Small biology laboratories measure samples by absorbance, fluorescence and luminescence, often on the same day and on a crowded bench. They need a multi-mode microplate reader: one bench instrument that does all three, run from a computer over USB. A person or a robot arm lays the plate in from above. The reader warms and shakes it, then reads every well. It is delivered ready for fluorescein, and users change to other dyes by hand, without tools.

The room is lit and at 15 to 30 °C. Outside surfaces are wiped with 70% ethanol. The reader travels by parcel carrier, so its moving parts must be secured for shipping.

| Need | Target or limit |
|---|---|
| Volume | 1,000 a year |
| Plates | ANSI/SLAS, 127.76 x 85.48 mm, 6 to 384 wells, up to 20 mm high |
| Bench space, closed | at most 360 wide, 450 deep, 400 mm high |
| Mass | at most 18 kg |
| Handover | plate at least 5 mm clear of the case front, open above |
| Absorbance | any wavelength from 200 to 1000 nm, steps of 1 nm or less, bandwidth 6 nm at most |
| Light from a neighbouring well | at most 0.1% |
| Incubation | 40 °C in a 15 °C room |
| Supply | 24 V DC adapter, 160 W |
| Power failure | plate recovered by hand, at most 25 N, no tools |
| Opened cover | cuts off the light sources and the sensitive detector's supply without software |
| Spill | 35 ml kept off electronics and optics |
| Hand load | 30 N on the extended plate carrier or on an open cover |

**Design reasoning**

## What 384 wells ask of the stage
The wells of a 384-well plate lie 4.5 mm apart, so one beam needs 23 x 4.5 = 103.5 mm of travel across and 15 x 4.5 = 67.5 mm along. Fluorescence looks down into the well and absorbance looks through it. I give each its own axis, with absorbance 32 mm behind. The stage gets 108 mm across and 253 mm along, and the long travel also carries the plate out.

| Choice | Taken | Alternative | Why it loses |
|---|---|---|---|
| What moves | plate, under fixed optics | optics, over a fixed plate | the roof's light opening would have to move 103.5 x 67.5 mm and stay dark, with lamps and fibre flexing |
| Place of the optics | above the chamber | beside it, beams folded | chamber 274 + head with lamp 138 = 412 mm, over the 360 limit |
| Drawer screw, 8 mm | lead 16 mm | lead 2 mm | lead angle 5°, below a friction angle of about 8.5°: a hand cannot pull it. At 16 mm it is 36° |
| Absorbance colour | grating | filters | 1 nm steps would take 801 filters |
| Fluorescence colour | filter pair | grating and slits | a slit of 0.25 x 3 mm passes 0.75 mm²; a 15 mm filter opening passes 177 mm² |

## Getting the plate past the front
A cross carriage runs on two 8 mm rods between the chamber's end walls. A linear guide on it carries the drawer sideways. The nest's middle lies 100.5 mm ahead of the carriage, so when the carriage meets the front wall the plate's rear edge is 58.1 mm ahead of it. The case front is 49.5 mm ahead, which leaves 8.6 mm clear.

The drawer's nose pushes the lower door down, and a torsion spring closes it again. A sprung roller pushes the plate into one corner of the nest with about 2.1 N (6.7 N spring x 18 / 57 mm), to keep it there while it is shaken. At full reach the lever's tail meets the front wall and lets the plate go.

A hand on the drawer's front corner loads its side bar hardest beside the roller pocket, where 10.8 x 4 mm is left: 30 x 86 / 28.8 mm³ = 90 MPa if one bar takes it all. Aluminium 6061-T6 yields near 275 MPa.

## A chamber dark enough to count photons
Tub, two 8 mm walls and a 6 mm deck form the chamber. Foam closes the joints along both sides and round the drawer's opening, squeezed from 3 to 2 mm. The lower door presses on its own foam ring, helped by two pairs of magnets. Leads leave through slit rubber grommets. A 3 mm field stop under the photomultiplier limits what it sees of the neighbouring wells. Whether all this is dark enough in a lit room is to be tested.

## Two light paths
**Absorbance.** A flash lamp feeds a grating of 800 lines/mm, set 80 mm from both slits with 70° between the arms. Wavelength = 2 x 1250 nm x cos 35° x sin(angle), so 200 to 1000 nm takes 5.6° to 29.2°. A 1.8° motor step through a 100:1 gear gives 0.64 nm. The slits alone give 0.25 / 80 x 1250 = 3.9 nm. A wheel with three glasses and an open window keeps higher orders out. A fibre takes the light to the read head.

**Fluorescence.** Both filters and the dichroic mirror sit in one 40 mm cube, so a dye change is one action. A cut corner keys it, the socket's mouth is 0.6 mm wider on each side, and a magnet holds it at the back. The cube drawn is for fluorescein; luminescence needs one without mirror and band-passes, which isn't in the model yet. The upper door folds down to level. Rubber brakes hold it on the way and two steel stays stop it.

## Heat and spills
A heated plate hangs above the microplate and a heated pan lies below, 30 W each. Estimated loss is 0.27 m² x 8 W/m²K x 25 K = 54 W. The pan's recess, 122 x 142 x 2.5 mm, holds 42 ml. It must pass through the channel under the carriage, which limits its width to less than the plate's sweep. Silica panes close the beam holes.

## How the pieces are made at 1,000 a year
| Pieces | Material | Process and what it asks |
|---|---|---|
| Bezel, surround, doors, liner | PC-ABS | injection moulding, because the front is bowed both ways; walls 2.5 to 3 mm on the large shells, draft |
| Light pipe | PC | injection moulding |
| Hood | aluminium 5052-H32 | laser, bend, powder coat; one corner radius |
| Tub, rear panel | steel DC01 | laser, bend, powder coat; inside radius 1.5 mm |
| Front frame, braces | galvanised steel DX51D | laser, bend |
| Walls, carriage, drawer, read head, cube, monochromator, pan | aluminium 6061-T6 | milled, black anodised; round inside corners |
| Deck, heated plate, filter wheel | aluminium 6061-T6 | laser cut, the deck then drilled and tapped; flat |
| Lever, stays, slits, transport lock | stainless steel 304 | laser cut |
| Keeper | stainless steel 430 | laser cut; must be magnetic |
| Seals; door brakes | foam; EPDM | die cut; flat outlines |
| Cube stem, lens tube, slit tube | aluminium 6061-T6 | turned; thread reliefs |
| Door spring; clamp spring | stainless steel 301; 304 | coiled |
| Controller board | FR4 | etched and assembled |

Bought whole: motors with screws, rods, bearings, linear guide, lamps, detectors, lenses, filters, grating, latch, switches, fan and feet.

## Order of assembly
1. Fit feet, side seals, photodiode, cable tray and heated pan to the tub.
2. Build the stage between its two walls on the bench and lower it in.
3. Build read head, monochromator and upper heater onto the deck, and close the chamber with it.
4. Add board, braces, rear panel and front frame.
5. Hang both doors in the surround, screw it into the bezel, and fit this unit to the frame.
6. Slide the hood on from behind.

The cube goes in before the front frame; users change it through the open upper door.

## Check against the brief
| Target | Verdict |
|---|---|
| 1,000 a year | processes chosen for it; not costed |
| Plates | met: nest 128.4 x 86.2 mm; 23.3 mm free height under the heater's screw heads; all 384 wells reach both beams on nominal sizes, tolerances still to be added up |
| Bench space | met: 320 x 403 x 350 mm, over the rocker switch |
| Mass | met: 15 kg |
| Handover | met: 8.6 mm |
| Absorbance | 0.64 nm step met; the grating's swing covers the range, light at its ends to be tested; bandwidth 3.9 nm from the slits, to be tested with image errors |
| Neighbouring well | to be tested |
| 40 °C | to be tested; 60 W against an estimated 54 W |
| Supply | met: about 88 W (heaters 60, lamps 10, motors 10, photomultiplier 6, fan 2), plus a few watts of logic |
| Recovery by hand | to be tested; the screw can be driven back, but a drawer that stops off centre must first be pushed to the middle to pass the opening. Its loop can lie 139 mm behind the case front, so the reach through the 31 mm high opening must be tried too |
| Opened cover | not shown; each door has its own magnetic switch, but the circuit that cuts off lamps and photomultiplier must still be designed |
| USB | not shown: the rear panel has the opening, the board still lacks its connector |
| Spill | missed at the edges: the pan holds 42 ml, but its recess is 122 x 142 mm, and the plate reaches past it at the ends of both travels. Before release, what falls beside the pan must be caught on the chamber's floor and kept off the photodiode and all other electronics; the model still lacks this protection |
| Hand load | to be tested: drawer 90 MPa; upper door about 104 N on each stay (30 x 157 / 22.6 / 2); lower door about 197 N on its plastic ledge (30 x 46 / 7), whose stress must be worked out |
| Dye change, shaking, ethanol, shipping | to be tested; a steel strip ties drawer to front wall for transport. Only a magnet of about 11 N holds the cube, which must be blocked or packed apart |

Weak spots that stay open:
- The last absorbance row uses 66.1 of 67 mm of rearward travel, and the home sensor trips 0.6 mm before the stop, so 0.3 mm is left. If the tolerances take more, the rear wall must move back.
- The heating margin is thin. If the test falls short, the chamber needs insulation.
- The extended drawer reaches 114 mm ahead of the case and the open upper door 146 mm, so the space in front must stay free. The buyer must be asked whether the bench allows it.

design.py (build123d, millimetres) builds the pieces and their assembly, and ends with product, the parts list, where each made piece names the folder of its shop programs. Its other words: bodies: what moves as one, the first standing still; joins: how the copies of a body hold; joints: a tree, each at 0 in the pose drawn; stops: copies that meet at the end of a range; couples: gears, screws, belts and cables; followers: pushed along until they touch; springs: their two ends; cables: drawn only; order: each copy with the way it comes from, and how far; show: about six seconds of the product at work; pushed: stays until it is moved on; carries: the load of its use; yearly: how many are made in a year; spec: the ratings, loads, sizes and flows of such a product. Part 1 of 3:

FILE: design.py
"""Multi-mode microplate reader: absorbance, fluorescence and luminescence in SBS plates."""

import math
from functools import cache

from build123d import *


X, Y, Z = Vector(1, 0, 0), Vector(0, 1, 0), Vector(0, 0, 1)
CUT = Mode.SUBTRACT
PITCH = {2: 0.4, 2.5: 0.45, 3: 0.5, 4: 0.7}
CLEAR = {2: 2.4, 2.5: 2.9, 3: 3.4, 4: 4.5}
CLINCH = {3: (4.2, 6.3, 1.5), 4: (5.4, 7.9, 2)}  # shank, body, height
PILOT = 2.3  # for 2.9 screws in plastic
GLUE = 0.1

# Case
WIDTH, BOTTOM, TOP, CORNER = 320, 18, 350, 26
SEAM, BACK, PANEL_Y = -160, 200, 196
SHEET = 1.5
MID = (BOTTOM + TOP) / 2
UNDER = BOTTOM + SHEET
FLOOR = UNDER + SHEET
HOOD_GAP, HOOD_OPEN = 0.3, 116
FOOT_D, FOOT_WEB = 38, 6
FEET = [(x, y, UNDER) for x in (-94, 94) for y in (-138, 172)]
HOOD_HOLES = [(x, y, BOTTOM) for x in (-124, 124) for y in (-105, 100)]
BRACE_ZS, BRACE_EAR, BRACE_LIP, BRACE_BAR, BRACE_FOOT = (60, 300), 30, 17, 25, 100  # side braces
BRACE_Y, BRACE_L, BRACE_STUDS = (SEAM + SHEET + PANEL_Y) / 2, PANEL_Y - SEAM - SHEET, [(u, 75) for u in (-80, 80)]
BRACE_SCREW = (147, BRACE_ZS[1] - BRACE_EAR / 2)

# Front mouldings: x across, y up from the bench, z forward from the seam
BULGE, BOW_ACROSS, BOW_UP = 40, 640, 1300
WALL, BEZEL_WALL, DRAFT, BEZEL_EDGE, DOOR_EDGE, ROOT = 2.5, 3, 1, 4, 1.2, 0.6
WINDOW_W, WINDOW_YS, WINDOW_R, WINDOW_PLAY = 182, (33.5, 315.5), 24, 0.3
RIM = 3.2
RECESS_Z = 17
GROOVE_Y, GROOVE = 101.5, 0.6
BUTTON_X, BUTTON_D, BUTTON_M, COLLAR_D, COLLAR_H, BUTTON_TRAVEL, BUTTON_L = 128, 29, 25, 36, 1.5, 1.8, 12
BUTTON_SPRING, BUTTON_SEATS = {"wire": 0.8, "outer": 10, "active_coils": 4, "free_length": 11}, (-8 - BUTTON_TRAVEL, -1)
SCOOP_TOP, SCOOP_ANGLE = (313, 32), 17
LIGHT_Y, LIGHT_L, LIGHT_W, LIGHT_Z, LIGHT_HUB = 295, 24, 3.2, 19.5, 10
DOOR_W, DOOR_R = 173, 18
FILTER_YS, FILTER_Z, FILTER_AXIS = (103, 269), 25, (112, 28.5)
FLAP_YS, FLAP_Z, FLAP_AXIS, FLAP_OPEN = (48.5, 99), 20.5, (53, 25), 97
PIN_D, RIB_X, RIB_T, RIB_END = 4, 79.8, 1.8, 156  # filter door hinge
STAY_X, STAY_T, STAY_RS, HOOK_R, HOOK_T, STAY_PINS = 82.3, 3, (16.5, 23.5), 28, 5, [(u, -1.3) for u in (11, 36)]  # about that hinge
STAY_SLOT, BRAKE_YS, BRAKE_W, BRAKE_T = (7, 21), (9, 31), 14, 3
NUB_Y, NUB_D, NUB_GRIP = 15.5, 6, 0.4  # the brakes hold the door's weight, and give way to the latch's spring
FOAM_T, FOAM_GAP, SEAL_W = 2, 1.3, 3.4  # soft black foam, squeezed by a third
LINER_Z, STEP_Z = RECESS_Z + FOAM_GAP, RECESS_Z - 1
DOOR_MAGNET, MAGNET_SKIN, CATCHES = (5, 3), 1, [(x, 92) for x in (-81.3, 81.3)]  # each pair pulls 1.9 N
DOOR_SWITCHES, DOOR_SWITCH, SENSED_Z = [(30, 250), (81.3, 76)], (6, 7), 20  # of the filter door and the plate door
LIP_W, LIP_Y, LEDGE_Y, LEDGE_Z = 56, 47, 43, 32
BAY_W, BAY_TOP, BAY_Z, BAY_COLLAR, BAY_WINDOW = 108, 228, -52, 22.5, 54  # cube chamber
SLOT_W, SLOT_ZS = 148, (61, 92)  # the drawer's way out
LOCK_HOLES, LOCK_LUG, LOCK_STOWED = [(-45, 67), (45, 67), (70, 86.5)], (66, 81), (20, 120)  # two in the drawer, one in the front wall
LATCH_Y, LATCH_SIZE, LATCH_PUSH, LATCH_AJAR = 250, (10, 8), 1, 2
LATCH_SPRING, LATCH_SEATS = {"wire": 0.5, "outer": 4.5, "active_coils": 14, "free_length": 22}, (-17, -4)
SLIDER, SLIDER_NOSE, SLIDER_IN, SLIDER_OUT, JAW_T, JAW_OPEN = (7, 5.8), -3, 2.45, 5, 0.8, 45  # in the latch
HOOK_WIRE, HOOK_ZS, HOOK_SWING = 0.6, (-16, -7), 12  # the latch's hook: its pivot, and its tip in the heart cam
ROD_D, KNUCKLE_XS, KNUCKLE_YS, LUG_XS = 2.5, (17.5, 27.5), (50, 57), (28, 31)  # plate door hinge
WIRE, COIL_D, COIL_PITCH, COIL_TURNS, LEG_LEAN, LEGS = 0.8, 5, 0.9, 12, 11, (7.5, 9.2)  # door spring
COIL_X = -6
BEZEL_BOSSES = [(x, y, 0) for x in (-148, 148) for y in (50, 316)]
SURROUND_BOSSES = [(x, y, RECESS_Z) for x in (-98, 98) for y in (75, 180, 285)]
HINGE_HOLES = [(s * sum(KNUCKLE_XS) / 2, FLAP_AXIS[0], RECESS_Z) for s in (-1, 1)]

# Dimples: the columns of each row, from the top; they repeat every 14 columns, and run on as a chequer
DIMPLE, DIMPLE_PITCH, DIMPLE_TOP, DIMPLE_COLUMNS = (3.3, 3.1, 0.5), (3.5, 3.3), 239, range(-23, 24)
DIMPLE_ROWS = [(10, 13), (4,), (), (), (8,), (2, 10), (), (1,), (6, 13), (8,), (), (2, 4, 10), (11, 13), (), (6,), (1,),
               (4, 8, 13), (2, 11), (6,), (1, 8), (), (4, 7, 10, 13), (2, 8, 12), (0, 5, 10), (2, 7, 11, 13), (0, 4, 9),
               (1, 3, 6, 8, 11), (0, 5, 9, 12), (2, 4, 7, 10, 13), (1, 3, 6, 9, 11), (0, 2, 4, 8, 10, 12)]

# Dark chamber
TUB_W, TUB_FLANGE, INNER_W, SEAL_T = 274, (130, 45), 267, 3
WALL_T, FRONT_WALL_Y, REAR_WALL_Y = 8, SEAM + SHEET, 152.5
DECK_Z, DECK_T = 99, 6
DECK_TOP = DECK_Z + DECK_T
WALL_YS = (FRONT_WALL_Y + WALL_T / 2, REAR_WALL_Y + WALL_T / 2)
WALL_FOOT_XS, WALL_HEAD_XS = (-55, 55), (-115, 115)
FRAME_HOLES = [(x, z) for x in (-95, 95) for z in (30, 82)]
BRACE_HOLES = [(s * BRACE_SCREW[0], BRACE_SCREW[1]) for s in (-1, 1)]
HEATER_SIZE, HEATER_Y, HEATER_T, SPACER, STANDOFF = (230, 170), -55, 2, 5, 10
HEATER_HOLES = [(x, HEATER_Y + y) for x in (-80, 80) for y in (-70, 70)]
PAN_W, PAN_T, PAN_DEPTH, PAN_RIMS = 130, 5, 2.5, (4, 14)  # holds 42 ml, two plates' filling
PAN_HOLES = [(x, HEATER_Y + y) for x in (-35, 35) for y in (-78, 78)]
PANE_D, PANE_T, PANE_HOLE, LENS_SEAL_T, FOIL_T = 16, 1, 12, 7, 0.3
GROMMETS, HEATER_DUCT, WALL_DUCT, FRAME_DUCT = [(10, 178), (-15, 178)], (-15, 42), (-15, 32), (BUTTON_X - 6, 130)
CABLE_D, CABLE_PITCH = 3, 4
TWO_LEADS = [(s * CABLE_PITCH / 2, 0) for s in (-1, 1)]
CHAIN_X, CHAIN_R, CHAIN_SIZE, LINK_L, LINK_YS = -102.5, 28, (8, 10), 10, (6, -18)  # on its side; the moving end on the carriage, then the fixed one
LINK_HOLES = [(x, 9) for x in (9, 19)]
TRAY_XS, TRAY_YS, TRAY_H = (CHAIN_X - 3.5, CHAIN_X + 2 * CHAIN_R + CHAIN_SIZE[0] / 2), (-132, 151), 10
TRAY_HOLES = [(CHAIN_X + 2 * CHAIN_R - x, LINK_YS[1] + y) for x, y in LINK_HOLES] + [(-70, -115)]

# Stage, with two lead screws
Y_LEAD, X_LEAD, SCREW_PITCH, CROSS, EJECT_GAP = 16, 6, 2, 54, 2.3
SENSOR_GAP = 0.4  # at the hard stop; each sensor trips 0.6 before it
GUIDE_X, GUIDE_Z, GUIDE_D, BUSH_D = 122, 38, 8, 15
Y_SCREW, Y_SENSOR, NUT_SEAT = (96, 45), (-55, 48), 42
CARRIAGE_W, CARRIAGE_L, CARRIAGE_Z, CARRIAGE_WEB, CARRIAGE_H = 266, 50, 53, 10, 26
RAIL_Y, RAIL_L, RAIL_H, BLOCK_L, BLOCK_H, BLOCK_THREAD = 10.5, 155, 6.5, 40, 10, 3  # MGN9H
RAIL_XS, BLOCK_HOLES = (-70, -30, 30, 70), [(x, y) for x in (-8, 8) for y in (-7.5, 7.5)]
STOP_PINS = [(s * (CROSS + BLOCK_L / 2 + 1.5), RAIL_Y + 7.5) for s in (-1, 1)]
RAIL_W, BLOCK_W = 9, 20
RAIL_DOWELS = [(x, RAIL_Y + RAIL_W / 2 + 1.5) for x in (-55, 55)]  # the rail is pushed against them
CHAIN_FEET = [(CHAIN_X + x, LINK_YS[0] + y) for x, y in LINK_HOLES]
X_SCREW, X_SENSOR, MOUNT_X, MOUNT_T = (36, 16), (10, 14), -90, 9  # from the carriage's front and top
MOUNT_HOLES = [(MOUNT_X + 5, y) for y in (8, X_SCREW[0])]
NEMA = {8: (20, 16, 15, 2), 11: (28, 23, 22, 2.5), 17: (42, 31, 22, 3)}  # side, hole pitch, pilot, screw
NEMA_DEPTHS = {8: (1.5, 2.5), 11: (2, 3.5), 17: (2, 4.5)}  # of the pilot and of the threads

# Drawer, about the nest's middle
PLATE, PLATE_R, PLATE_H, PLATE_FLANGE, WELL_PITCH = (127.76, 85.48), 3.18, 14.35, 2.41, 9  # ANSI/SLAS 1, 2 and 4
NEST, LEDGE, LEAD_IN = (128.4, 86.2), 5, 1  # SBS nest
NEST_Z, RIM_Z, LUG_Z, REACH, TAIL, NOSE = 4, 8, 12, 100.5, 16, 51
PULL_W, PULL_L = 28, 12  # loop to draw the drawer out by hand
PLATE_AT = Vector((PLATE[0] - NEST[0]) / 2, (PLATE[1] - NEST[1]) / 2, NEST_Z)
PIVOT, LEVER_T, LEVER_OPEN, SPRING_X, SPRING_YS = (30, 90), 3, 3.2, 12, (72, 87)
CLAMP_SPRING = {"wire": 0.6, "outer": 5, "active_coils": 10, "free_length": 20}
LEVER_Z, ROLLER_D, ROLLER_H, ROLLER_Z = RIM_Z + 0.05, 7, 3, NEST_Z + 0.3  # ball bearing 683
ROLLER_AT = Vector(PLATE_AT.X + PLATE[0] / 2 - PLATE_R, PLATE_AT.Y + PLATE[1] / 2 - PLATE_R) + Vector(1, 1).normalized() * (PLATE_R + ROLLER_D / 2)
NUT_HOLES, SPOT_FACE = 7.5, 2.5  # the block's screws end 0.5 off the floor of its holes

# Optics
AXIS_Y, CUBE_Z, ABS_Y = -65, 152, 32  # the absorbance beam stands ABS_Y behind the fluorescence beam
CUBE, CUBE_PLAY, CUBE_NOSE, KEEPER_T, FLANGE_T, TAG_Y, MAGNET_D = 40, 0.2, 40 + FOAM_GAP, 1.5, 3, -26, 8
CUBE_LEAD, MOUTH_PLAY, MOUTH_L = 2, 0.6, 10
PORT_SEAL, PORT_SEAT = (27, 19), 1.3  # the cube slides under this seal, and squeezes it by a quarter
STOP_H, STOP_D, STOP_T = 35, 3, 1  # the field stop lies in the image of the well's mouth
HEAD_W, HEAD_YS, CAP_T, SPLITTER_Z = 60, (-40, 48), 10, 7
HEAD_TOP = CUBE / 2 + CUBE_PLAY
HEAD_HOLES = [(x, y) for x in (-25, 25) for y in (-33, 41)]
PMT_HOLES = [(x, 0) for x in (-25, 25)]
FLANGE_HOLES = [(0, z) for z in (-14, 14)]
DIODE_HOLES = [(x, AXIS_Y + ABS_Y) for x in (-16, 16)]
BEAMS = [(0, AXIS_Y), (0, AXIS_Y + ABS_Y)]
FILTER_D, LENS_D, SMALL_LENS_D, SEAT, BEAM_D, SPLITTER = 18, 18, 12, 4, 15, 10
LENS_F, SLIT_LENS_F, LENS_EDGE, SILICA = 35, 20, 2, 1.458
TUBE_D, TUBE_L, TUBE_M, TUBE_THREAD, TUBE_LENS, LAMP_L = 25, 33, 20, 7.5, 15, 45
SLIT_LENS, SLIT_BORE = 9, 4  # the bore lets by only the cone that the grating images sharply
SLIT, SLIT_T, SLIT_PINS = (0.25, 3), 0.3, [(x, 9) for x in (-9, 9)]  # a band of 3.6 to 4.7 nm
GRATING_AT, FOCAL, DEVIATION = (66, 116), 80, 70  # Seya-Namioka mount, 800 lines a mm: 200 nm at 5.6 degrees from zero order, 1000 nm at 29.2
GRATING_R = FOCAL / math.cos(math.radians(DEVIATION / 2))  # at this deviation the focus stays on the outlet slit as the grating turns
MONO_WALL, MONO_H, MONO_ROOF, WHEEL_R, WHEEL_D, WHEEL_T, ORDER_D = 8, 62, 6, 24, 60, 2, 8
EXIT = Vector(-math.sin(math.radians(DEVIATION)), -math.cos(math.radians(DEVIATION)), 0)
MONO_HOLES = [(-28, -84), (62, -26), (-28, 28), (-86, 10)]
GRATING_SIZE, GRATING_T, HUB_ZS, GRATING_SHAFT, GEAR_L = 25, 6, (15, 27), 8, 28
HUB_D, HUB_L, HUB_HOLES = 17.5, 5, [(x, 0) for x in (-6.35, 6.35)]  # of the filter wheel

# Rear panel and board
FAN_AT, FAN, FAN_PITCH, JACK_AT, SWITCH_AT, VENT = (65, 270), 80, 71.5, (-55, 160), (-105, 160), (30, 4)
ROCKER_SPRING, ROCKER_SEAT = {"wire": 0.4, "outer": 3, "active_coils": 10, "free_length": 10}, 1
ROCKER_THROW, PLUNGER_D, PLUNGER_L, BLADE_Z, BLADE_SIZE, BLADE_SLOPE = 24, 3, 3, -10, (10, 4, 0.5), 15
PANEL_LOW, PANEL_HIGH = [(x, 34) for x in (-45, 45)], [(x, DECK_Z + DECK_T / 2) for x in (-100, 100)]
BOARD, BOARD_T, BOARD_AT, USB_X = (100, 160), 1.6, Vector(-83, 115, DECK_TOP + STANDOFF), -14
BOARD_HOLES = [(x, y) for x in (-45, 45) for y in (-75, 8, 75)]
STOW_HOLES = [(x + LOCK_STOWED[0], y + LOCK_STOWED[1]) for x, y in LOCK_HOLES]
PLUGS = {"power": (28, 73), "upper heater": (44, 47), "lower heater": (44, 30), "fan": (44, 18),
         "head lamp": (44, -3), "mono lamp": (44, -17), "reader": (28, -30), "pmt": (44, -54),
         "diode": (30, -74), "head reference": (15, -74), "mono reference": (0, -74), "light": (-14, -74), "button": (-28, -74),
         "y motor": (-44, 20), "x motor": (-44, -4), "grating motor": (-44, -28), "wheel motor": (-44, -52),
         "y home": (-44, 58), "x home": (-44, 44), "filter door": (6, 14), "plate door": (22, 14)}

# Where the pieces' own frames lie
FRONT = Plane.XZ.offset(-SEAM).location
REAR = Plane.XZ.offset(-PANEL_Y - SHEET).location
CARRIAGE = Pos(0, AXIS_Y + REACH, CARRIAGE_Z)
DRAWER = Pos(0, AXIS_Y, CARRIAGE_Z + BLOCK_H)
HEAD = Pos(0, AXIS_Y, CUBE_Z)
MONO = Pos(*GRATING_AT, DECK_TOP + MONO_H / 2)
EJECT = AXIS_Y + REACH - FRONT_WALL_Y - WALL_T
REARWARD = REAR_WALL_Y - CARRIAGE_L - AXIS_Y - REACH


def span(size, middle=0):
    return middle - size / 2, middle + size / 2


def at(points, way=Z):
    """Places on the points, with their z along way."""
    return [Plane(p, z_dir=way).location for p in points]


def level(points, z):
    return [(p[0], p[1], z) for p in points]


def square(pitch, x=0, y=0):
    return [(u, v) for u in span(pitch, x) for v in span(pitch, y)]


def rounded(points, r=0):
    """A polygon; r is one corner radius, or one for each corner."""
    with BuildSketch() as sketch:
        Polygon(*points, align=None)
        for point, radius in zip(points, r if isinstance(r, tuple) else [r] * len(points)):
            if radius:
                fillet(sketch.vertices().sort_by_distance((*point, 0))[0], radius)
    face = sketch.sketch.face()
    return face if face.normal_at().Z > 0 else -face


def oblong(xs, ys, r=0, inset=0):
    (x0, x1), (y0, y1) = (xs[0] + inset, xs[1] - inset), (ys[0] + inset, ys[1] - inset)
    radii = tuple(max(v - inset, 1) if v else 0 for v in (r if isinstance(r, tuple) else [r] * 4))
    return rounded([(x0, y0), (x1, y0), (x1, y1), (x0, y1)], radii)


def disc(d, x=0, y=0):
    return Face(Wire.make_circle(d / 2)).moved(Pos(x, y))


def prism(face, z0, z1, draft=0, mode=Mode.ADD, on=Plane.XY):
    """Extrudes the face from z0 to z1; with draft it narrows on the way."""
    face = face.moved(on.offset(z0).location)
    extrude(face if z1 > z0 else -face, abs(z1 - z0), taper=draft, mode=mode)


def block(xs, ys, zs, r=0, draft=0, mode=Mode.ADD):
    prism(oblong(xs, ys, r), *zs, draft, mode)


def pegs(d, length, points, way=Z, mode=Mode.ADD):
    with Locations(*at(points, way)):
        Cylinder(d / 2, length, align=(Align.CENTER, Align.CENTER, Align.MIN), mode=mode)


def holes(d, depth, points, way=-Z):
    pegs(d, depth, points, way, CUT)


def tapped(d, depth, points, way=-Z):
    """Blind threads, drilled two pitches deeper."""
    holes(d, depth, points, way)
    holes(d - PITCH[d], depth + 2 * PITCH[d], points, way)


def turned(*steps, bore=0):
    """A round piece along z from its steps (diameter, from, to)."""
    with BuildPart() as part:
        for d, z0, z1 in steps:
            pegs(d, z1 - z0, [(0, 0, z0)])
        if bore:
            holes(bore, 1000, [(0, 0, 500)])
    return part.part


def flange(start, end, height):
    """Folds the sheet up on the left of an edge, at an inside radius of one thickness."""
    along = Vector(*end) - Vector(*start)
    with BuildSketch() as section:
        with Locations((0, 2 * SHEET)):
            Circle(2 * SHEET)
            Circle(SHEET, mode=CUT)
            Rectangle(2 * SHEET, 2 * SHEET, align=(Align.MIN, Align.MAX), mode=Mode.INTERSECT)
        with Locations((SHEET, 2 * SHEET)):
            Rectangle(SHEET, height - 2 * SHEET, align=Align.MIN)
    prism(section.sketch.face(), 0, along.length, on=Plane(start, x_dir=Z.cross(along), z_dir=along))


# The front


def case(inset=0):
    return oblong(span(WIDTH), (BOTTOM, TOP), CORNER, inset)


def window(inset=0):
    return oblong(span(WINDOW_W), WINDOW_YS, WINDOW_R, inset)


@cache
def bow(inset=0):
    """All that lies behind the front's doubly curved face, or inset behind it."""
    axis = Axis((0, MID, BULGE - BOW_UP), X)
    with BuildPart() as part:
        with BuildSketch(Plane.XZ.offset(-MID)):
            with Locations((0, BULGE - BOW_ACROSS)):
                Circle(BOW_ACROSS - inset)
            Rectangle(WIDTH + 100, 150, mode=Mode.INTERSECT)
        revolve(axis=axis, revolution_arc=22)
    return part.part.rotate(axis, -11)


def on_face(x, y):
    """The place on the front's face at x, y, square to it."""
    across = math.asin(x / BOW_ACROSS)
    radius = BOW_UP - BOW_ACROSS * (1 - math.cos(across))
    up = math.asin((y - MID) / radius)
    return Pos(x, y, BULGE - BOW_UP + radius * math.cos(up)) * Rot(-math.degrees(up), math.degrees(across), 0)


def domed(face, z, inset=0, edge=0, draft=DRAFT):
    """A drafted body from z up to the front's face."""
    with BuildPart() as part:
        prism(face, z, BULGE + 2, draft)
        add(bow(inset), mode=Mode.INTERSECT)
        if edge:
            fillet(part.faces().filter_by(GeomType.TORUS).edges(), edge)
    return part.part


def dimples(ys, corner=0):
    """Sinks the dimples that lie between the heights ys, clear of round lower corners."""
    (w, h, deep), places = DIMPLE, []
    for row in range(60):
        for column in DIMPLE_COLUMNS:
            x, y = column * DIMPLE_PITCH[0], DIMPLE_TOP - row * DIMPLE_PITCH[1]
            there = column % 14 in DIMPLE_ROWS[row] if row < len(DIMPLE_ROWS) else (column + row) % 2 == 0
            past = math.hypot(max(abs(x) - DOOR_W / 2 + corner, 0), max(ys[0] + corner - y, 0))
            if there and ys[0] + h < y < ys[1] - h and (not corner or past < corner - 4):
                places.append(on_face(x, y))
    with BuildPart() as dimple:
        with Locations(Pos(0, 0, (0.01 - deep) / 2) * Rot(-90, 0, 0)):
            Wedge(w, deep + 0.01, h, 0.4, h / 2, w - 0.4, h / 2)
    add([place * dimple.part for place in places], mode=CUT)


def bosses(points):
    """Screw bosses from the points up into the bezel's face."""
    for x, y, z in points:
        top = on_face(x, y).position.Z - BEZEL_WALL / 2
        prism(disc(7, x, y), top, z, DRAFT / 2)
        prism(disc(PILOT + 0.1, x, y), z, top - 1, DRAFT / 2, CUT)


BUTTON = on_face(BUTTON_X, GROOVE_Y)


def make_bezel():
    with BuildPart() as groove:
        block(span(WIDTH + 2), span(GROOVE, GROOVE_Y), (0, BULGE))
        add(domed(case(GROOVE), 0, GROOVE, BEZEL_EDGE - GROOVE), mode=CUT)
    with BuildPart() as part:
        add(domed(case(), 0, edge=BEZEL_EDGE))
        add(groove.part, mode=CUT)
        with Locations(BUTTON):
            Cone(COLLAR_D / 2 + COLLAR_H, BUTTON_D / 2 + 1, 2 * COLLAR_H)
        add(domed(case(BEZEL_WALL), 0, BEZEL_WALL, BEZEL_EDGE - BEZEL_WALL), mode=CUT)
        with Locations(BUTTON * Pos(0, 0, -WALL - 1)):
            Cone(COLLAR_D / 2, COLLAR_D / 2 - 1, 2, mode=CUT)  # seat of the button's nut
        holes(BUTTON_M + 1.2, BULGE, [(BUTTON_X, GROOVE_Y, BULGE)])
        prism(window(), RECESS_Z, BULGE + 2, DRAFT, CUT)
        bosses(BEZEL_BOSSES + SURROUND_BOSSES)
    return part.part


def scoop(inset=0):
    """The bowed slope of the finger scoop."""
    with BuildPart() as part:
        with Locations(Pos(0, *SCOOP_TOP) * Rot(SCOOP_ANGLE, 0, 0) * Pos(0, 0, -BOW_ACROSS)):
            Cylinder(BOW_ACROSS - inset, 200, rotation=(90, 0, 0))
    return part.part


def behind_scoop(inset):
    with BuildPart() as part:
        prism(window(WINDOW_PLAY + RIM * inset / WALL), RECESS_Z - WALL, BULGE, DRAFT)
        add(scoop(inset), mode=Mode.INTERSECT)
    return part.part


OPEN_Y = FILTER_AXIS[0] + FILTER_AXIS[1] - FILTER_Z  # the back of the open filter door


def bay(inset=0):
    return oblong(span(BAY_W), (OPEN_Y + 0.7 + WALL, BAY_TOP), 4, inset)


def slot(inset=0):
    return oblong(span(SLOT_W), SLOT_ZS, 4, inset)


def light(inset=0):
    return oblong(span(LIGHT_W), span(LIGHT_L, LIGHT_Y), LIGHT_W / 2 - 0.1, inset)


def make_surround(drilled=True):
    back, lean = RECESS_Z - WALL, math.tan(math.radians(DRAFT))
    with BuildPart() as recess:
        prism(window(WINDOW_PLAY + RIM - lean * (BULGE + 2 - RECESS_Z)), BULGE + 2, RECESS_Z, DRAFT)
        add(scoop(), mode=CUT)
        crease = [e for e in recess.edges().filter_by(GeomType.ELLIPSE) if abs(e.center().Z - RECESS_Z) < 0.01]
        fillet(crease, 40)
    with BuildPart() as part:
        add(domed(window(WINDOW_PLAY), RECESS_Z))
        block(span(WINDOW_W + 24), span(WINDOW_YS[1] - WINDOW_YS[0] + 6, sum(WINDOW_YS) / 2), (back, RECESS_Z), WINDOW_R + 6)
        add(recess.part, mode=CUT)
        add(behind_scoop(WALL), mode=CUT)
        prism(bay(-WALL), RECESS_Z, BAY_COLLAR, DRAFT / 2)
        prism(bay(-WALL), back, BAY_Z - WALL, DRAFT)
        fillet(part.edges().group_by(Axis.Z)[0], WALL + 1)
        prism(bay(), BAY_COLLAR, BAY_Z, DRAFT, CUT)
        fillet(part.edges(Select.LAST).group_by(Axis.Z)[0], 1)
        prism(oblong(span(BAY_WINDOW), span(BAY_WINDOW, CUBE_Z), 3), BAY_Z, BAY_Z - WALL, mode=CUT)
        prism(slot(-WALL - 0.3), back, 0.5, DRAFT)
        prism(slot(-0.3), RECESS_Z, 0.5, DRAFT, CUT)
        block(span(LIP_W - 1), (LEDGE_Y - WALL, LEDGE_Y), (RECESS_Z, LEDGE_Z), 0.6, DRAFT / 2)
        for x in (-14, 0, 14):  # ribs under the ledge that stops the plate door
            block(span(1.8, x), (WINDOW_YS[0] + 2, LEDGE_Y - 1), (RECESS_Z, LEDGE_Z - 4), draft=DRAFT / 2)
        for side in (-1, 1):  # slots for the filter door's stays, ribs over their hooks, and pads that hold it sideways
            low, high = (FILTER_AXIS[0] + u for u in STAY_SLOT)
            block(span(STAY_T + 1, side * STAY_X), (low, high), (RECESS_Z, back), mode=CUT)
            block(span(16, side * (STAY_X - 1.5)), span(RIB_T, high + 3), (RECESS_Z, RECESS_Z + 4), draft=DRAFT / 2)
            block(span(2, side * (DOOR_W / 2 + 1.2)), span(8, FILTER_AXIS[0]), (RECESS_Z, FILTER_AXIS[1] + 2.5), draft=DRAFT / 2)
            if drilled:
                holes(PIN_D + 0.1, 5, [(side * WINDOW_W / 2, *FILTER_AXIS)], -side * X)
        for x, y in CATCHES:  # the shut plate door lies on these pads
            prism(disc(7, x, y), RECESS_Z, LINER_Z, DRAFT)
            prism(disc(DOOR_MAGNET[0] + 2 * GLUE, x, y), back, LINER_Z - MAGNET_SKIN, DRAFT / 2, CUT)
        for x, y in DOOR_SWITCHES:
            prism(disc(DOOR_SWITCH[0] + 3.4, x, y), back, back - 5, DRAFT / 2)
            prism(disc(DOOR_SWITCH[0] + 2 * GLUE, x, y), back - 5, back, DRAFT / 2, CUT)
        block(span(LATCH_SIZE[0]), span(LATCH_SIZE[1], LATCH_Y), (back, RECESS_Z), mode=CUT)
        prism(light(), back, BULGE, mode=CUT)
        holes(CLEAR[3], WALL, SURROUND_BOSSES + HINGE_HOLES)
    return part.part


def make_light_pipe():
    with BuildPart() as shoulder:  # a cross rib that lies on the back of the scoop
        block(span(8), span(1.8, LIGHT_Y), (LIGHT_Z, BULGE), draft=DRAFT / 2)
        add(scoop(WALL), mode=Mode.INTERSECT)
    with BuildPart() as part:
        prism(light(GLUE), LIGHT_Z, BULGE, DRAFT / 2)
        add(scoop(), mode=Mode.INTERSECT)
        add(shoulder.part)
        prism(disc(9, 0, LIGHT_Y), LIGHT_Z, LIGHT_Z - LIGHT_HUB, DRAFT)
        prism(disc(5.2, 0, LIGHT_Y), LIGHT_Z - LIGHT_HUB, LIGHT_Z - 2, DRAFT / 2, CUT)
    return part.part


def filter_door(inset=0):
    return oblong(span(DOOR_W), FILTER_YS, (2.5, 2.5, DOOR_R, DOOR_R), inset)


STAY_HOLES = [(FILTER_AXIS[0] + u, FILTER_AXIS[1] + v) for u, v in STAY_PINS]


def make_filter_door(drilled=True):
    with BuildPart() as part:
        add(domed(filter_door(), FILTER_Z, edge=DOOR_EDGE))
        add(domed(filter_door(WALL), FILTER_Z, WALL, ROOT), mode=CUT)
        for side in (-1, 1):  # a rib and the side wall carry each pin, and the stay between them
            add(domed(oblong(span(RIB_T, side * RIB_X), (FILTER_YS[0] + WALL - 1, RIB_END)), FILTER_Z, WALL / 2, draft=-DRAFT / 2))
            if drilled:
                holes(PIN_D + 0.05, 9.5, [(side * DOOR_W / 2, *FILTER_AXIS)], -side * X)
                holes(2.05, 9.5, [(side * DOOR_W / 2, *p) for p in STAY_HOLES], -side * X)
        x, y = DOOR_SWITCHES[0]
        top = on_face(x, y).position.Z - WALL
        prism(disc(DOOR_MAGNET[0] + 3.2, x, y), top + 1, SENSED_Z, DRAFT / 2)  # boss of the switch's magnet
        prism(disc(DOOR_MAGNET[0] - 0.8, x, y), SENSED_Z, top, DRAFT / 2, CUT)
        holes(DOOR_MAGNET[0] + GLUE, DOOR_MAGNET[1], [(x, y, SENSED_Z)], Z)
        top = on_face(0, LATCH_Y).position.Z - WALL
        prism(disc(6.5, 0, LATCH_Y), top + 1, FILTER_Z, DRAFT)  # boss of the strike
        prism(disc(PILOT + 0.1, 0, LATCH_Y), FILTER_Z, top, DRAFT / 2, CUT)
        dimples(FILTER_YS)
    return part.part


def make_stay():
    """About the hinge, x up the shut door and y forward. With the door open, the hook lies on the surround's back."""
    hook = RECESS_Z - WALL - FILTER_AXIS[1]
    end, top = hook - HOOK_T, hook - 1
    with BuildPart() as barb:
        prism(disc(2 * HOOK_R), 0, STAY_T)
        block((end, hook), (-HOOK_R, top), (0, STAY_T), mode=Mode.INTERSECT)
    with BuildPart() as part:
        add(turned((2 * STAY_RS[1], 0, STAY_T), bore=2 * STAY_RS[0]))
        prism(rounded([(HOOK_R, -3), (0, -3), (0, top), (end, top), (end, -HOOK_R), (HOOK_R, -HOOK_R)]), 0, STAY_T, mode=Mode.INTERSECT)
        add(barb.part)
        block((STAY_PINS[0][0] - 4, STAY_PINS[1][0] + 4), (-5.5, 1.1), (0, STAY_T), 1)
        holes(2.05, STAY_T, level(STAY_PINS, STAY_T))
    return part.part


def make_stay_brake():
    """A rubber fork with two nubs that rub on the stay."""
    low, high = BRAKE_YS
    with BuildPart() as part:
        block(span(BRAKE_W), BRAKE_YS, (0, BRAKE_T), 1)
        block(span(STAY_T + 1.5), (low - 2, high - 5), (0, BRAKE_T), 1, mode=CUT)
        with BuildSketch():
            with Locations(*[(x, NUB_Y) for x in span(STAY_T + NUB_D - 2 * NUB_GRIP)]):
                Circle(NUB_D / 2)
            Rectangle(BRAKE_W, 2 * high, mode=Mode.INTERSECT)
        extrude(amount=BRAKE_T)
    return part.part


def plate_door(inset=0):
    return oblong(span(DOOR_W), FLAP_YS, (DOOR_R, DOOR_R, 2.5, 2.5), inset)


def hinge_gap(inset):
    return domed(oblong(span(2 * LUG_XS[1] + 3.5), span(14, LIP_Y)), FLAP_Z, inset, draft=4)


def make_plate_door():
    half, lip, (low, high) = DOOR_W / 2, LIP_W / 2, FLAP_YS
    right = [(lip, LIP_Y), (lip + 2.5, low), (half, low), (half, high)]
    radii = (2.5, 2.5, DOOR_R, 2.5)
    with BuildPart() as part:
        add(domed(rounded(right + [(-x, y) for x, y in right[::-1]], radii + radii[::-1]), FLAP_Z, edge=DOOR_EDGE))
        add([domed(plate_door(WALL), FLAP_Z, WALL, ROOT), hinge_gap(WALL)], mode=CUT)
        dimples(FLAP_YS, DOOR_R)
    return part.part


def make_liner(drilled=True):
    with BuildPart() as part:
        prism(plate_door(0.3), LINER_Z, FLAP_Z)
        block(span(WIDTH), (0, FLAP_AXIS[0]), (LINER_Z, FLAP_Z), mode=CUT)
        block(span(2 * LUG_XS[0]), (0, KNUCKLE_YS[1] + 0.5), (LINER_Z, FLAP_Z), mode=CUT)
        prism(slot(1), LINER_Z, STEP_Z, 10)  # the step that enters the slot
        prism(slot(3), FLAP_Z, STEP_Z + 2, 10, CUT)
        for side in (-1, 1):  # lugs and ribs bear on the door's shell, and make one box with it
            x = side * sum(LUG_XS) / 2
            add(domed(oblong(span(LUG_XS[1] - LUG_XS[0], x), KNUCKLE_YS), FLAP_Z, WALL + GLUE / 2, draft=DRAFT / 2))
            add(domed(oblong(span(RIB_T, x), (KNUCKLE_YS[1] - 1, FLAP_YS[1] - 2 * WALL)), FLAP_Z, WALL + GLUE / 2, draft=DRAFT / 2))
            block(span(RIB_T, x), (SLOT_ZS[0] + 2.5, SLOT_ZS[1] - 2.5), (STEP_Z + 1, FLAP_Z))
            block(span(1.5, side * (DOOR_W / 2 - WALL - 0.95)), (80, 88), (FLAP_Z, FLAP_Z + 2))  # locates the door
        holes(DOOR_MAGNET[0] + GLUE, FLAP_Z - LINER_Z - MAGNET_SKIN, level(CATCHES + DOOR_SWITCHES[1:], FLAP_Z))
        if drilled:
            holes(ROD_D + 0.1, DOOR_W, [(-DOOR_W / 2, *FLAP_AXIS)], X)
    return part.part


def make_door_seal():
    with BuildPart() as part:
        prism(slot(-0.3 - SEAL_W), 0, FOAM_T)
        prism(slot(-0.3), 0, FOAM_T, mode=CUT)
    return part.part


def make_lock():
    """For shipping it ties the drawer's nose to the front wall; in use it is stowed on the rear panel."""
    left, right, low, high, pull = LOCK_HOLES[0][0] - 7, SLOT_W / 2 - 0.5, SLOT_ZS[0] + 1.5, SLOT_ZS[1] - 1.5, PULL_W / 2 + 4.5
    over = CARRIAGE_Z + BLOCK_H + NEST_Z + 1
    with BuildPart() as part:
        prism(rounded([(left, low), (-pull, low), (-pull, over), (pull, over), (pull, low), (right, low), (right, high), (left, high)], (3, 1, 1, 1, 1, 3, 3, 3)), 0, SHEET)
        holes(CLEAR[3], SHEET, level(LOCK_HOLES, SHEET))
    return part.part


def make_hinge_bar():
    with BuildPart() as part:
        block(span(2 * KNUCKLE_XS[1]), KNUCKLE_YS, (RECESS_Z, FLAP_AXIS[1] + 3))
        block(span(2 * KNUCKLE_XS[0]), KNUCKLE_YS, (RECESS_Z + 3, BULGE), mode=CUT)
        holes(ROD_D + 0.05, DOOR_W, [(-DOOR_W / 2, *FLAP_AXIS)], X)
        holes(1, 3, [(COIL_X, FLAP_AXIS[0] + COIL_D / 2, RECESS_Z)], Z)
        tapped(3, 4.5, HINGE_HOLES, Z)
    return part.part


COIL_SWEEP = 360 * COIL_TURNS + 270 - LEG_LEAN
COIL_L = COIL_PITCH * COIL_SWEEP / 360
LEG_ROOTS = [Plane((COIL_D / 2, 0, 0), z_dir=-Y).location, Rot(0, 0, COIL_SWEEP) * Plane((COIL_D / 2, 0, COIL_L), z_dir=Y).location]


def make_door_spring():
    with BuildPart() as part:
        add(turned((COIL_D + WIRE + 0.04, -WIRE / 2 - 0.02, COIL_L + WIRE / 2 + 0.02), bore=COIL_D - WIRE - 0.04))
        for root, length in zip(LEG_ROOTS, LEGS):
            add(root * turned((WIRE, 0, length)))
    return part.part


# The case and the chamber


def make_hood():
    with BuildPart() as part:
        prism(case(), -BACK, -SEAM - HOOD_GAP, on=Plane.XZ)
        prism(case(SHEET), -BACK, -SEAM, mode=CUT, on=Plane.XZ)
        block(span(2 * HOOD_OPEN), (SEAM, BACK), (0, MID), mode=CUT)
        holes(5, SHEET, HOOD_HOLES, Z)
    return part.part


def make_tub():
    half, rear, tab = TUB_W / 2 - 2 * SHEET, PANEL_Y - 2 * SHEET, TUB_FLANGE[0] / 2
    with BuildPart() as part:
        block((-half, half), (FRONT_WALL_Y + 0.5, rear), (0, SHEET))
        block((-tab, tab), (SEAM + 0.5, 0), (0, SHEET))
        flange((-half, FRONT_WALL_Y + 0.5), (-half, rear), DECK_TOP - UNDER)
        flange((half, rear), (half, FRONT_WALL_Y + 0.5), DECK_TOP - UNDER)
        flange((-tab, rear), (tab, rear), TUB_FLANGE[1] - UNDER)
        holes(CLINCH[4][0], SHEET, level(FEET + HOOD_HOLES, SHEET))
        holes(CLINCH[3][0], SHEET, level(PAN_HOLES + DIODE_HOLES + TRAY_HOLES, SHEET))
        for side in (-1, 1):
            holes(4, SHEET, [(side * TUB_W / 2, BRACE_Y + u, z - UNDER) for u, z in BRACE_STUDS], -side * X)
        holes(CLINCH[3][0], SHEET, [(x, PANEL_Y, z - UNDER) for x, z in PANEL_LOW], -Y)
        holes(5, SHEET, [(x, y, SHEET) for x in WALL_FOOT_XS for y in WALL_YS])
    return part.part


def make_brace():
    """Ties the tops of the front frame and the rear panel to the tub: x along the case, y up from the bench, z outward."""
    (low, high), end = BRACE_ZS, BRACE_L / 2 - 2 * SHEET
    ear, bar = high - BRACE_EAR, BRACE_BAR
    with BuildPart() as part:
        prism(rounded([(-BRACE_FOOT, low), (BRACE_FOOT, low), (end - 8, ear), (end, ear), (end, high), (-end, high), (-end, ear), (8 - end, ear)], (5, 5, 3, 0, 0, 0, 0, 3)), 0, SHEET)
        prism(rounded([(bar - BRACE_FOOT - 10, low + BRACE_EAR), (BRACE_FOOT - bar + 10, low + BRACE_EAR), (end - bar - 8, high - bar), (bar + 8 - end, high - bar)], 10), 0, SHEET, mode=CUT)
        flange((-end, ear), (-end, high), BRACE_LIP)
        flange((end, high), (end, ear), BRACE_LIP)
        holes(CLEAR[4], SHEET, level(BRACE_STUDS, SHEET))
        for side in (-1, 1):
            holes(CLINCH[4][0], SHEET, [(side * BRACE_L / 2, BRACE_SCREW[1], BRACE_SCREW[0] - TUB_W / 2)], -side * X)
    return part.part


def panel(lip):
    """A sheet that fills the hood, with flanges at the sides and the top."""
    inset = SHEET + 0.6
    x, y, (x0, y0, y1) = WIDTH / 2 - inset - 2 * SHEET, TOP - inset - 2 * SHEET, (WIDTH / 2 - CORNER - 3, BOTTOM + CORNER + 3, TOP - CORNER - 3)
    prism(case(inset), 0, SHEET)
    for start, end in (((-x, y0), (-x, y1)), ((-x0, y), (x0, y)), ((x, y1), (x, y0))):
        along = Vector(*end) - Vector(*start)
        edge = Plane(start, x_dir=along, z_dir=Z)
        prism(oblong((-2, along.length + 2), (0, 10)), 0, SHEET, mode=CUT, on=edge)
        for u in (-1, along.length + 1):  # bend reliefs
            prism(oblong(span(2, u), (-2, 2), 0.9), 0, SHEET, mode=CUT, on=edge)
        flange(start, end, lip)


def make_frame():
    with BuildPart() as part:
        panel(14)
        prism(slot(-9), 0, SHEET, mode=CUT)
        block(span(TUB_FLANGE[0] + 2), (0, FLOOR + 0.5), (0, SHEET), mode=CUT)
        block(span(BAY_W + 14), (110, 310), (0, SHEET), 8, mode=CUT)
        holes(CLEAR[4], SHEET, level(FRAME_HOLES, SHEET))
        holes(5.5, SHEET, level(BRACE_HOLES, SHEET))
        holes(4, SHEET, level(BEZEL_BOSSES, SHEET))
        holes(12, SHEET, [(-FRAME_DUCT[0], FRAME_DUCT[1], SHEET)])
    return part.part


FAN_VENTS = [(FAN_AT[0] + x, FAN_AT[1] + 7 * k) for x in (-16.5, 16.5) for k in range(-4, 5)]
INLET_VENTS = [(x, FAN_AT[1] + 7 * k) for x in (-113, -80, -47) for k in range(-4, 5)]
USB_AT, USB_SIZE, SWITCH_SIZE = (BOARD_AT.X + USB_X, BOARD_AT.Z + BOARD_T + 5.5), (14, 13), (19.2, 13)


def make_rear_panel():
    with BuildPart() as part:
        panel(14)
        with BuildSketch():
            with Locations(*FAN_VENTS, *INLET_VENTS):
                SlotOverall(*VENT)
            with Locations(USB_AT):
                Rectangle(*USB_SIZE)
            with Locations(SWITCH_AT):
                Rectangle(*SWITCH_SIZE)
        extrude(amount=SHEET, mode=CUT)
        holes(8.2, SHEET, level([JACK_AT], SHEET))
        holes(4, SHEET, level(PANEL_LOW + PANEL_HIGH, SHEET))
        holes(5.5, SHEET, level(BRACE_HOLES, SHEET))
        holes(CLINCH[3][0], SHEET, level(STOW_HOLES, SHEET))
        holes(5.3, SHEET, level(square(FAN_PITCH, *FAN_AT), SHEET))
    return part.part


def chamber_wall():
    """A wall lying flat: x across, y up from the bench, z from its back to its front."""
    half = INNER_W / 2
    block((-half, half), (FLOOR, DECK_Z), (0, WALL_T), (1.5, 1.5, 0, 0))  # the round corners lead it in between the side seals
    holes(GUIDE_D, WALL_T, [(x, GUIDE_Z, WALL_T) for x in (-GUIDE_X, GUIDE_X)])
    tapped(4, 8, [(x, FLOOR, WALL_T / 2) for x in WALL_FOOT_XS], Y)
    tapped(4, 8, [(x, DECK_Z, WALL_T / 2) for x in WALL_HEAD_XS], -Y)


def make_front_wall():
    with BuildPart() as part:
        chamber_wall()
        (left, right), (low, high), (x, y) = span(SLOT_W), SLOT_ZS, LOCK_LUG
        prism(rounded([(left, low), (right, low), (right, y), (x, y), (x, high), (left, high)], (4, 4, 3.5, 3, 3.5, 4)), 0, WALL_T, mode=CUT)
        holes(3, WALL_T, level(LOCK_HOLES[2:], WALL_T))
        holes(4, WALL_T, level(FRAME_HOLES, WALL_T))
    return part.part


def make_rear_wall():
    _, pitch, pilot, screw = NEMA[17]
    with BuildPart() as part:
        chamber_wall()
        holes(pilot + 0.1, WALL_T, level([Y_SCREW], WALL_T))
        holes(CLEAR[screw], WALL_T, level(square(pitch, *Y_SCREW), WALL_T))
        holes(6, 3.5, level(square(pitch, *Y_SCREW), WALL_T))
        holes(5, WALL_T, level([Y_SENSOR], WALL_T))
        holes(16, WALL_T, level([WALL_DUCT], WALL_T))
        for side in (-1, 1):
            holes(4, INNER_W / 2 - GUIDE_X, [(side * INNER_W / 2, GUIDE_Z, WALL_T / 2)], -side * X)
    return part.part


HEAD_FEET = [(x, AXIS_Y + y) for x, y in HEAD_HOLES]
MONO_FEET = [(GRATING_AT[0] + x, GRATING_AT[1] + y) for x, y in MONO_HOLES]
BOARD_FEET = [(BOARD_AT.X + x, BOARD_AT.Y + y) for x, y in BOARD_HOLES]
DECK_HOLES = [(x, y) for x in WALL_HEAD_XS for y in WALL_YS]


def make_deck():
    with BuildPart() as part:
        block(span(INNER_W), (FRONT_WALL_Y + 0.5, PANEL_Y), (0, DECK_T))
        holes(BEAM_D, DECK_T, [(0, AXIS_Y, DECK_T)])
        holes(10, DECK_T, [(0, AXIS_Y + ABS_Y, DECK_T)])
        holes(16, DECK_T, level(GROMMETS + [HEATER_DUCT], DECK_T))
        holes(CLEAR[4], DECK_T, level(DECK_HOLES, DECK_T))
        holes(CLEAR[3], DECK_T, level(HEAD_FEET + MONO_FEET, DECK_T))
        holes(3, DECK_T, level(HEATER_HOLES + BOARD_FEET, DECK_T))
        tapped(3, 8, [(x, PANEL_Y, z - DECK_Z) for x, z in PANEL_HIGH], -Y)
    return part.part

def make_side_seal():
    (y0, y1), top = (FRONT_WALL_Y + 0.5, REAR_WALL_Y + WALL_T), DECK_TOP
    with BuildPart() as part:
        block((y0, y1), (FLOOR, top), (0, SEAL_T))
        block((FRONT_WALL_Y + WALL_T, REAR_WALL_Y), (0, top - WALL_T), (0, SEAL_T), 2, mode=CUT)
    return part.part


def make_slot_seal():
    with BuildPart() as part:
        prism(slot(-6), 0, SEAL_T)
        prism(slot(), 0, SEAL_T, mode=CUT)
    return part.part


def make_heated_plate():
    with BuildPart() as part:
        block(span(HEATER_SIZE[0]), span(HEATER_SIZE[1], HEATER_Y), (0, HEATER_T), 5)
        holes(PANE_HOLE, HEATER_T, level(BEAMS, HEATER_T))
        holes(CLEAR[3], HEATER_T, level(HEATER_HOLES, HEATER_T))
    return part.part


def make_lens_seal():
    """With the two warm panes it shuts the lenses off from the chamber's damp air."""
    with BuildPart() as part:
        block(span(30), span(ABS_Y + 30, AXIS_Y + ABS_Y / 2), (0, LENS_SEAL_T), 10)
        holes(PANE_D + 2, LENS_SEAL_T, level(BEAMS, LENS_SEAL_T))
    return part.part


def make_pan():
    """The lower heated plate. It catches spills; its only opening is raised, and closed by a pane."""
    length, beam = HEATER_SIZE[1], BEAMS[1:]
    with BuildPart() as part:
        block(span(PAN_W), span(length, HEATER_Y), (0, PAN_T), 5)
        block(span(PAN_W - 2 * PAN_RIMS[0]), span(length - 2 * PAN_RIMS[1], HEATER_Y), (PAN_T - PAN_DEPTH, PAN_T), 9, mode=CUT)
        pegs(PANE_D + 5, PAN_T, level(beam, 0))
        holes(PANE_HOLE, PAN_T, level(beam, PAN_T))
        holes(PANE_D + GLUE, PANE_T, level(beam, PAN_T))
        holes(CLEAR[3], PAN_T, level(PAN_HOLES, PAN_T))
    return part.part


def make_cable_tray():
    """The trough on the chamber's floor in which the carriage's cable chain runs."""
    (left, right), (front, rear) = TRAY_XS, TRAY_YS
    with BuildPart() as part:
        block(TRAY_XS, TRAY_YS, (0, SHEET))
        block((right - 12, right), (front, LINK_YS[1]), (0, SHEET), mode=CUT)  # the leads leave here
        flange((left, front), (left, rear), TRAY_H)
        flange((right, rear), (right, LINK_YS[1]), TRAY_H)
        holes(CLEAR[3], SHEET, level(TRAY_HOLES, SHEET))
    return part.part


# The stage


def make_carriage():
    (x, z), half = (Y_SCREW[0], Y_SCREW[1] - CARRIAGE_Z), CARRIAGE_W / 2
    with BuildPart() as part:
        block((-half, half), (0, CARRIAGE_L), (-CARRIAGE_H, 0))
        block((12 - GUIDE_X, x - 16), (0, CARRIAGE_L), (-CARRIAGE_H, -CARRIAGE_WEB), mode=CUT)
        block(span(32, x), (NUT_SEAT, 2 * CARRIAGE_L), (-CARRIAGE_H, 0), 5.5, mode=CUT)
        holes(BUSH_D, CARRIAGE_L, [(u, 0, GUIDE_Z - CARRIAGE_Z) for u in (-GUIDE_X, GUIDE_X)], Y)
        holes(10.5, NUT_SEAT, [(x, 0, z)], Y)
        tapped(3, 8, [(u, NUT_SEAT, z) for u in span(16, x)], -Y)
        block(span(11, CHAIN_X - 1), (-10, 9), (-CARRIAGE_WEB, 0), 5.4, mode=CUT)  # the leads go down to the chain
        holes(3, CARRIAGE_WEB, [(u, RAIL_Y, 0) for u in RAIL_XS] + level(CHAIN_FEET + RAIL_DOWELS, 0))
        holes(3.05, CARRIAGE_WEB, level(STOP_PINS, 0))
        holes(CLEAR[3], CARRIAGE_WEB, level(MOUNT_HOLES, 0))
    return part.part


def make_motor_mount():
    """Lying flat: x to the rear, y up from the carriage, z from the motor's face."""
    side, pitch, pilot, screw = NEMA[11]
    with BuildPart() as part:
        block((1, CARRIAGE_L), (0, X_SCREW[1] + side / 2 + 1), (0, MOUNT_T))
        holes(pilot + 0.1, 2.2, level([X_SCREW], 0), Z)
        holes(8, MOUNT_T, level([X_SCREW], 0), Z)
        holes(CLEAR[screw], MOUNT_T, level(square(pitch, *X_SCREW), 0), Z)
        holes(5, MOUNT_T, level([X_SENSOR], 0), Z)
        tapped(3, 7.5, [(y, 0, x - MOUNT_X) for x, y in MOUNT_HOLES], Y)
    return part.part


X_NUT = Vector(TAIL, REACH + X_SCREW[0], X_SCREW[1] - BLOCK_H)
BLOCK_FEET = [(x, REACH + RAIL_Y + y) for x, y in BLOCK_HOLES]
BLOCK_DOWELS = [(x, REACH + RAIL_Y + BLOCK_W / 2 + 1.5) for x in (-12.5, 12.5)]  # they lie on the block's datum side


def make_drawer():
    (w, d), end, pull, tip = NEST, X_NUT.Y + 12.5, PULL_W / 2, -NOSE - PULL_L
    front = [(-70, -NOSE), (-pull, -NOSE), (-pull, tip), (pull, tip), (pull, -NOSE), (70, -NOSE)]
    with BuildPart() as part:
        prism(rounded(front + [(70, 60), (38, 100), (TAIL, 100), (TAIL, end), (-TAIL, end), (-TAIL, 95), (-70, 55)], 3.5), 0, LUG_Z)
        block(span(WIDTH), (tip, X_NUT.Y - 11.5), (RIM_Z, LUG_Z), mode=CUT)
        block(span(w), span(d), (NEST_Z, RIM_Z), mode=CUT)
        chamfer(part.edges(Select.LAST).group_by(Axis.Z)[-1], LEAD_IN)
        holes(7, RIM_Z - NEST_Z, [(x, y, RIM_Z) for x in span(w - 2) for y in span(d - 2)])  # corner reliefs
        block(span(WIDTH), span(36), (NEST_Z, RIM_Z), mode=CUT)  # notches for fingers or a gripper
        block(span(50), (tip - 5, d / 2 + 9), (NEST_Z, RIM_Z), 3.5, mode=CUT)
        block(span(PULL_W - 8), (tip + 3, 1 - NOSE), (0, NEST_Z), 3.5, mode=CUT)
        block(span(w - 2 * LEDGE), span(d - 2 * LEDGE), (0, RIM_Z), 3.5, mode=CUT)
        prism(rounded([(-50, 57), (-4, 57), (-4, 91)], 4), 0, RIM_Z, mode=CUT)
        block((54, 80), (33, 54), (NEST_Z, RIM_Z), 3.5, mode=CUT)  # room for the roller
        block(span(14, SPRING_X), (SPRING_YS[0], SPRING_YS[1] + 4), (RIM_Z - 1.2, RIM_Z), 3.5, mode=CUT)
        block(span(10, SPRING_X), (SPRING_YS[0] - 6, SPRING_YS[0]), (RIM_Z, LUG_Z), 1)  # the spring's seat
        block(span(10, SPRING_X), (SPRING_YS[1] + 7.2, SPRING_YS[1] + 12), (RIM_Z, LUG_Z), 1)  # stops the lever when the nest is empty
        holes(3, RIM_Z, level([PIVOT] + BLOCK_DOWELS, RIM_Z))
        tapped(3, 5, [(x, -NOSE, z - CARRIAGE_Z - BLOCK_H) for x, z in LOCK_HOLES[:2]], Y)
        holes(CLEAR[3], RIM_Z, level(BLOCK_FEET, RIM_Z))
        holes(6, SPOT_FACE, level(BLOCK_FEET, RIM_Z))
        holes(9, 2 * TAIL, [X_NUT], -X)
        tapped(3, 7, [X_NUT + Y * s * NUT_HOLES for s in (-1, 1)], -X)
    return part.part


def make_clamp_lever():
    along = (ROLLER_AT - Vector(PIVOT)).normalized() * 3.3
    (x0, y0, _), (x1, y1, _) = (ROLLER_AT + along + Z.cross(along) * side for side in (-1, 1))
    tail, seat = REACH - EJECT_GAP, SPRING_YS[1]
    outline = [(x0, y0), (x1, y1), (42, 84), (50, tail), (79, tail), (79, tail + 7), (32, tail + 5), (22, seat + 6), (SPRING_X - 4, seat + 6),
               (SPRING_X - 4, seat), (SPRING_X - 1, seat), (SPRING_X - 1, seat - 9), (SPRING_X + 1, seat - 9), (SPRING_X + 1, seat), (22, seat)]
    with BuildPart() as part:
        prism(rounded(outline, (3, 3, 6, 3, 1, 1, 6, 3, 1, 1, 0, 0.5, 0.5, 0, 3)), 0, LEVER_T)
        holes(3, LEVER_T, [ROLLER_AT + Z * LEVER_T])
        holes(4.05, LEVER_T, level([PIVOT], LEVER_T))
    return part.part


# The optics, about the cube's middle or the grating's


def mouth(r):
    """The wider first part of the cube's socket, in which a tilted cube rights itself."""
    return oblong(span(CUBE + CUBE_PLAY + 2 * MOUTH_PLAY), span(2 * MOUTH_L, HEAD_YS[0]), r)


def make_head():
    low, half = DECK_TOP - CUBE_Z, (CUBE + CUBE_PLAY) / 2
    with BuildPart() as part:
        block(span(HEAD_W), HEAD_YS, (low, HEAD_TOP))
        block((-half, half - 2), (HEAD_YS[0], CUBE / 2), (-CUBE / 2, HEAD_TOP), mode=CUT)
        block((-half, half), (HEAD_YS[0], CUBE / 2), (2 - CUBE / 2, HEAD_TOP), mode=CUT)  # the ledge keys the cube
        prism(mouth(5.5), -CUBE / 2 - MOUTH_PLAY, HEAD_TOP, mode=CUT)
        for x0, z in ((-half, -CUBE / 2), (half - 11, 2 - CUBE / 2), (half - 13, -CUBE / 2)):  # corner reliefs
            holes(11, HEAD_TOP - z, [(x0 + 5.5, CUBE / 2, HEAD_TOP)])
        holes(BEAM_D, -low, [(0, 0, 0)])
        holes(8, HEAD_TOP - low, [(0, ABS_Y, HEAD_TOP)])
        block(span(SPLITTER + 8.8), span(SPLITTER + GLUE, ABS_Y), (SPLITTER_Z - SPLITTER / 2, HEAD_TOP), 4.3, mode=CUT)  # its flats aim the splitter
        holes(LENS_D + GLUE, SEAT, [(0, 0, low)], Z)
        holes(SMALL_LENS_D + GLUE, SEAT, [(0, ABS_Y, low)], Z)
        holes(MAGNET_D + GLUE, 3.2, [(0, CUBE / 2, 0)], Y)
        holes(TUBE_M, HEAD_W / 2, [(0, 0, 0)], -X)
        holes(8, HEAD_W / 2, [(0, 0, 0)], X)
        holes(12, HEAD_W / 2, [(0, TAG_Y, 0)], X)
        holes(8, HEAD_YS[1] - ABS_Y, [(0, ABS_Y, SPLITTER_Z)], Y)
        tapped(3, 8, level(HEAD_HOLES, HEAD_TOP))
        tapped(3, 8, level(HEAD_HOLES, low), Z)
    return part.part
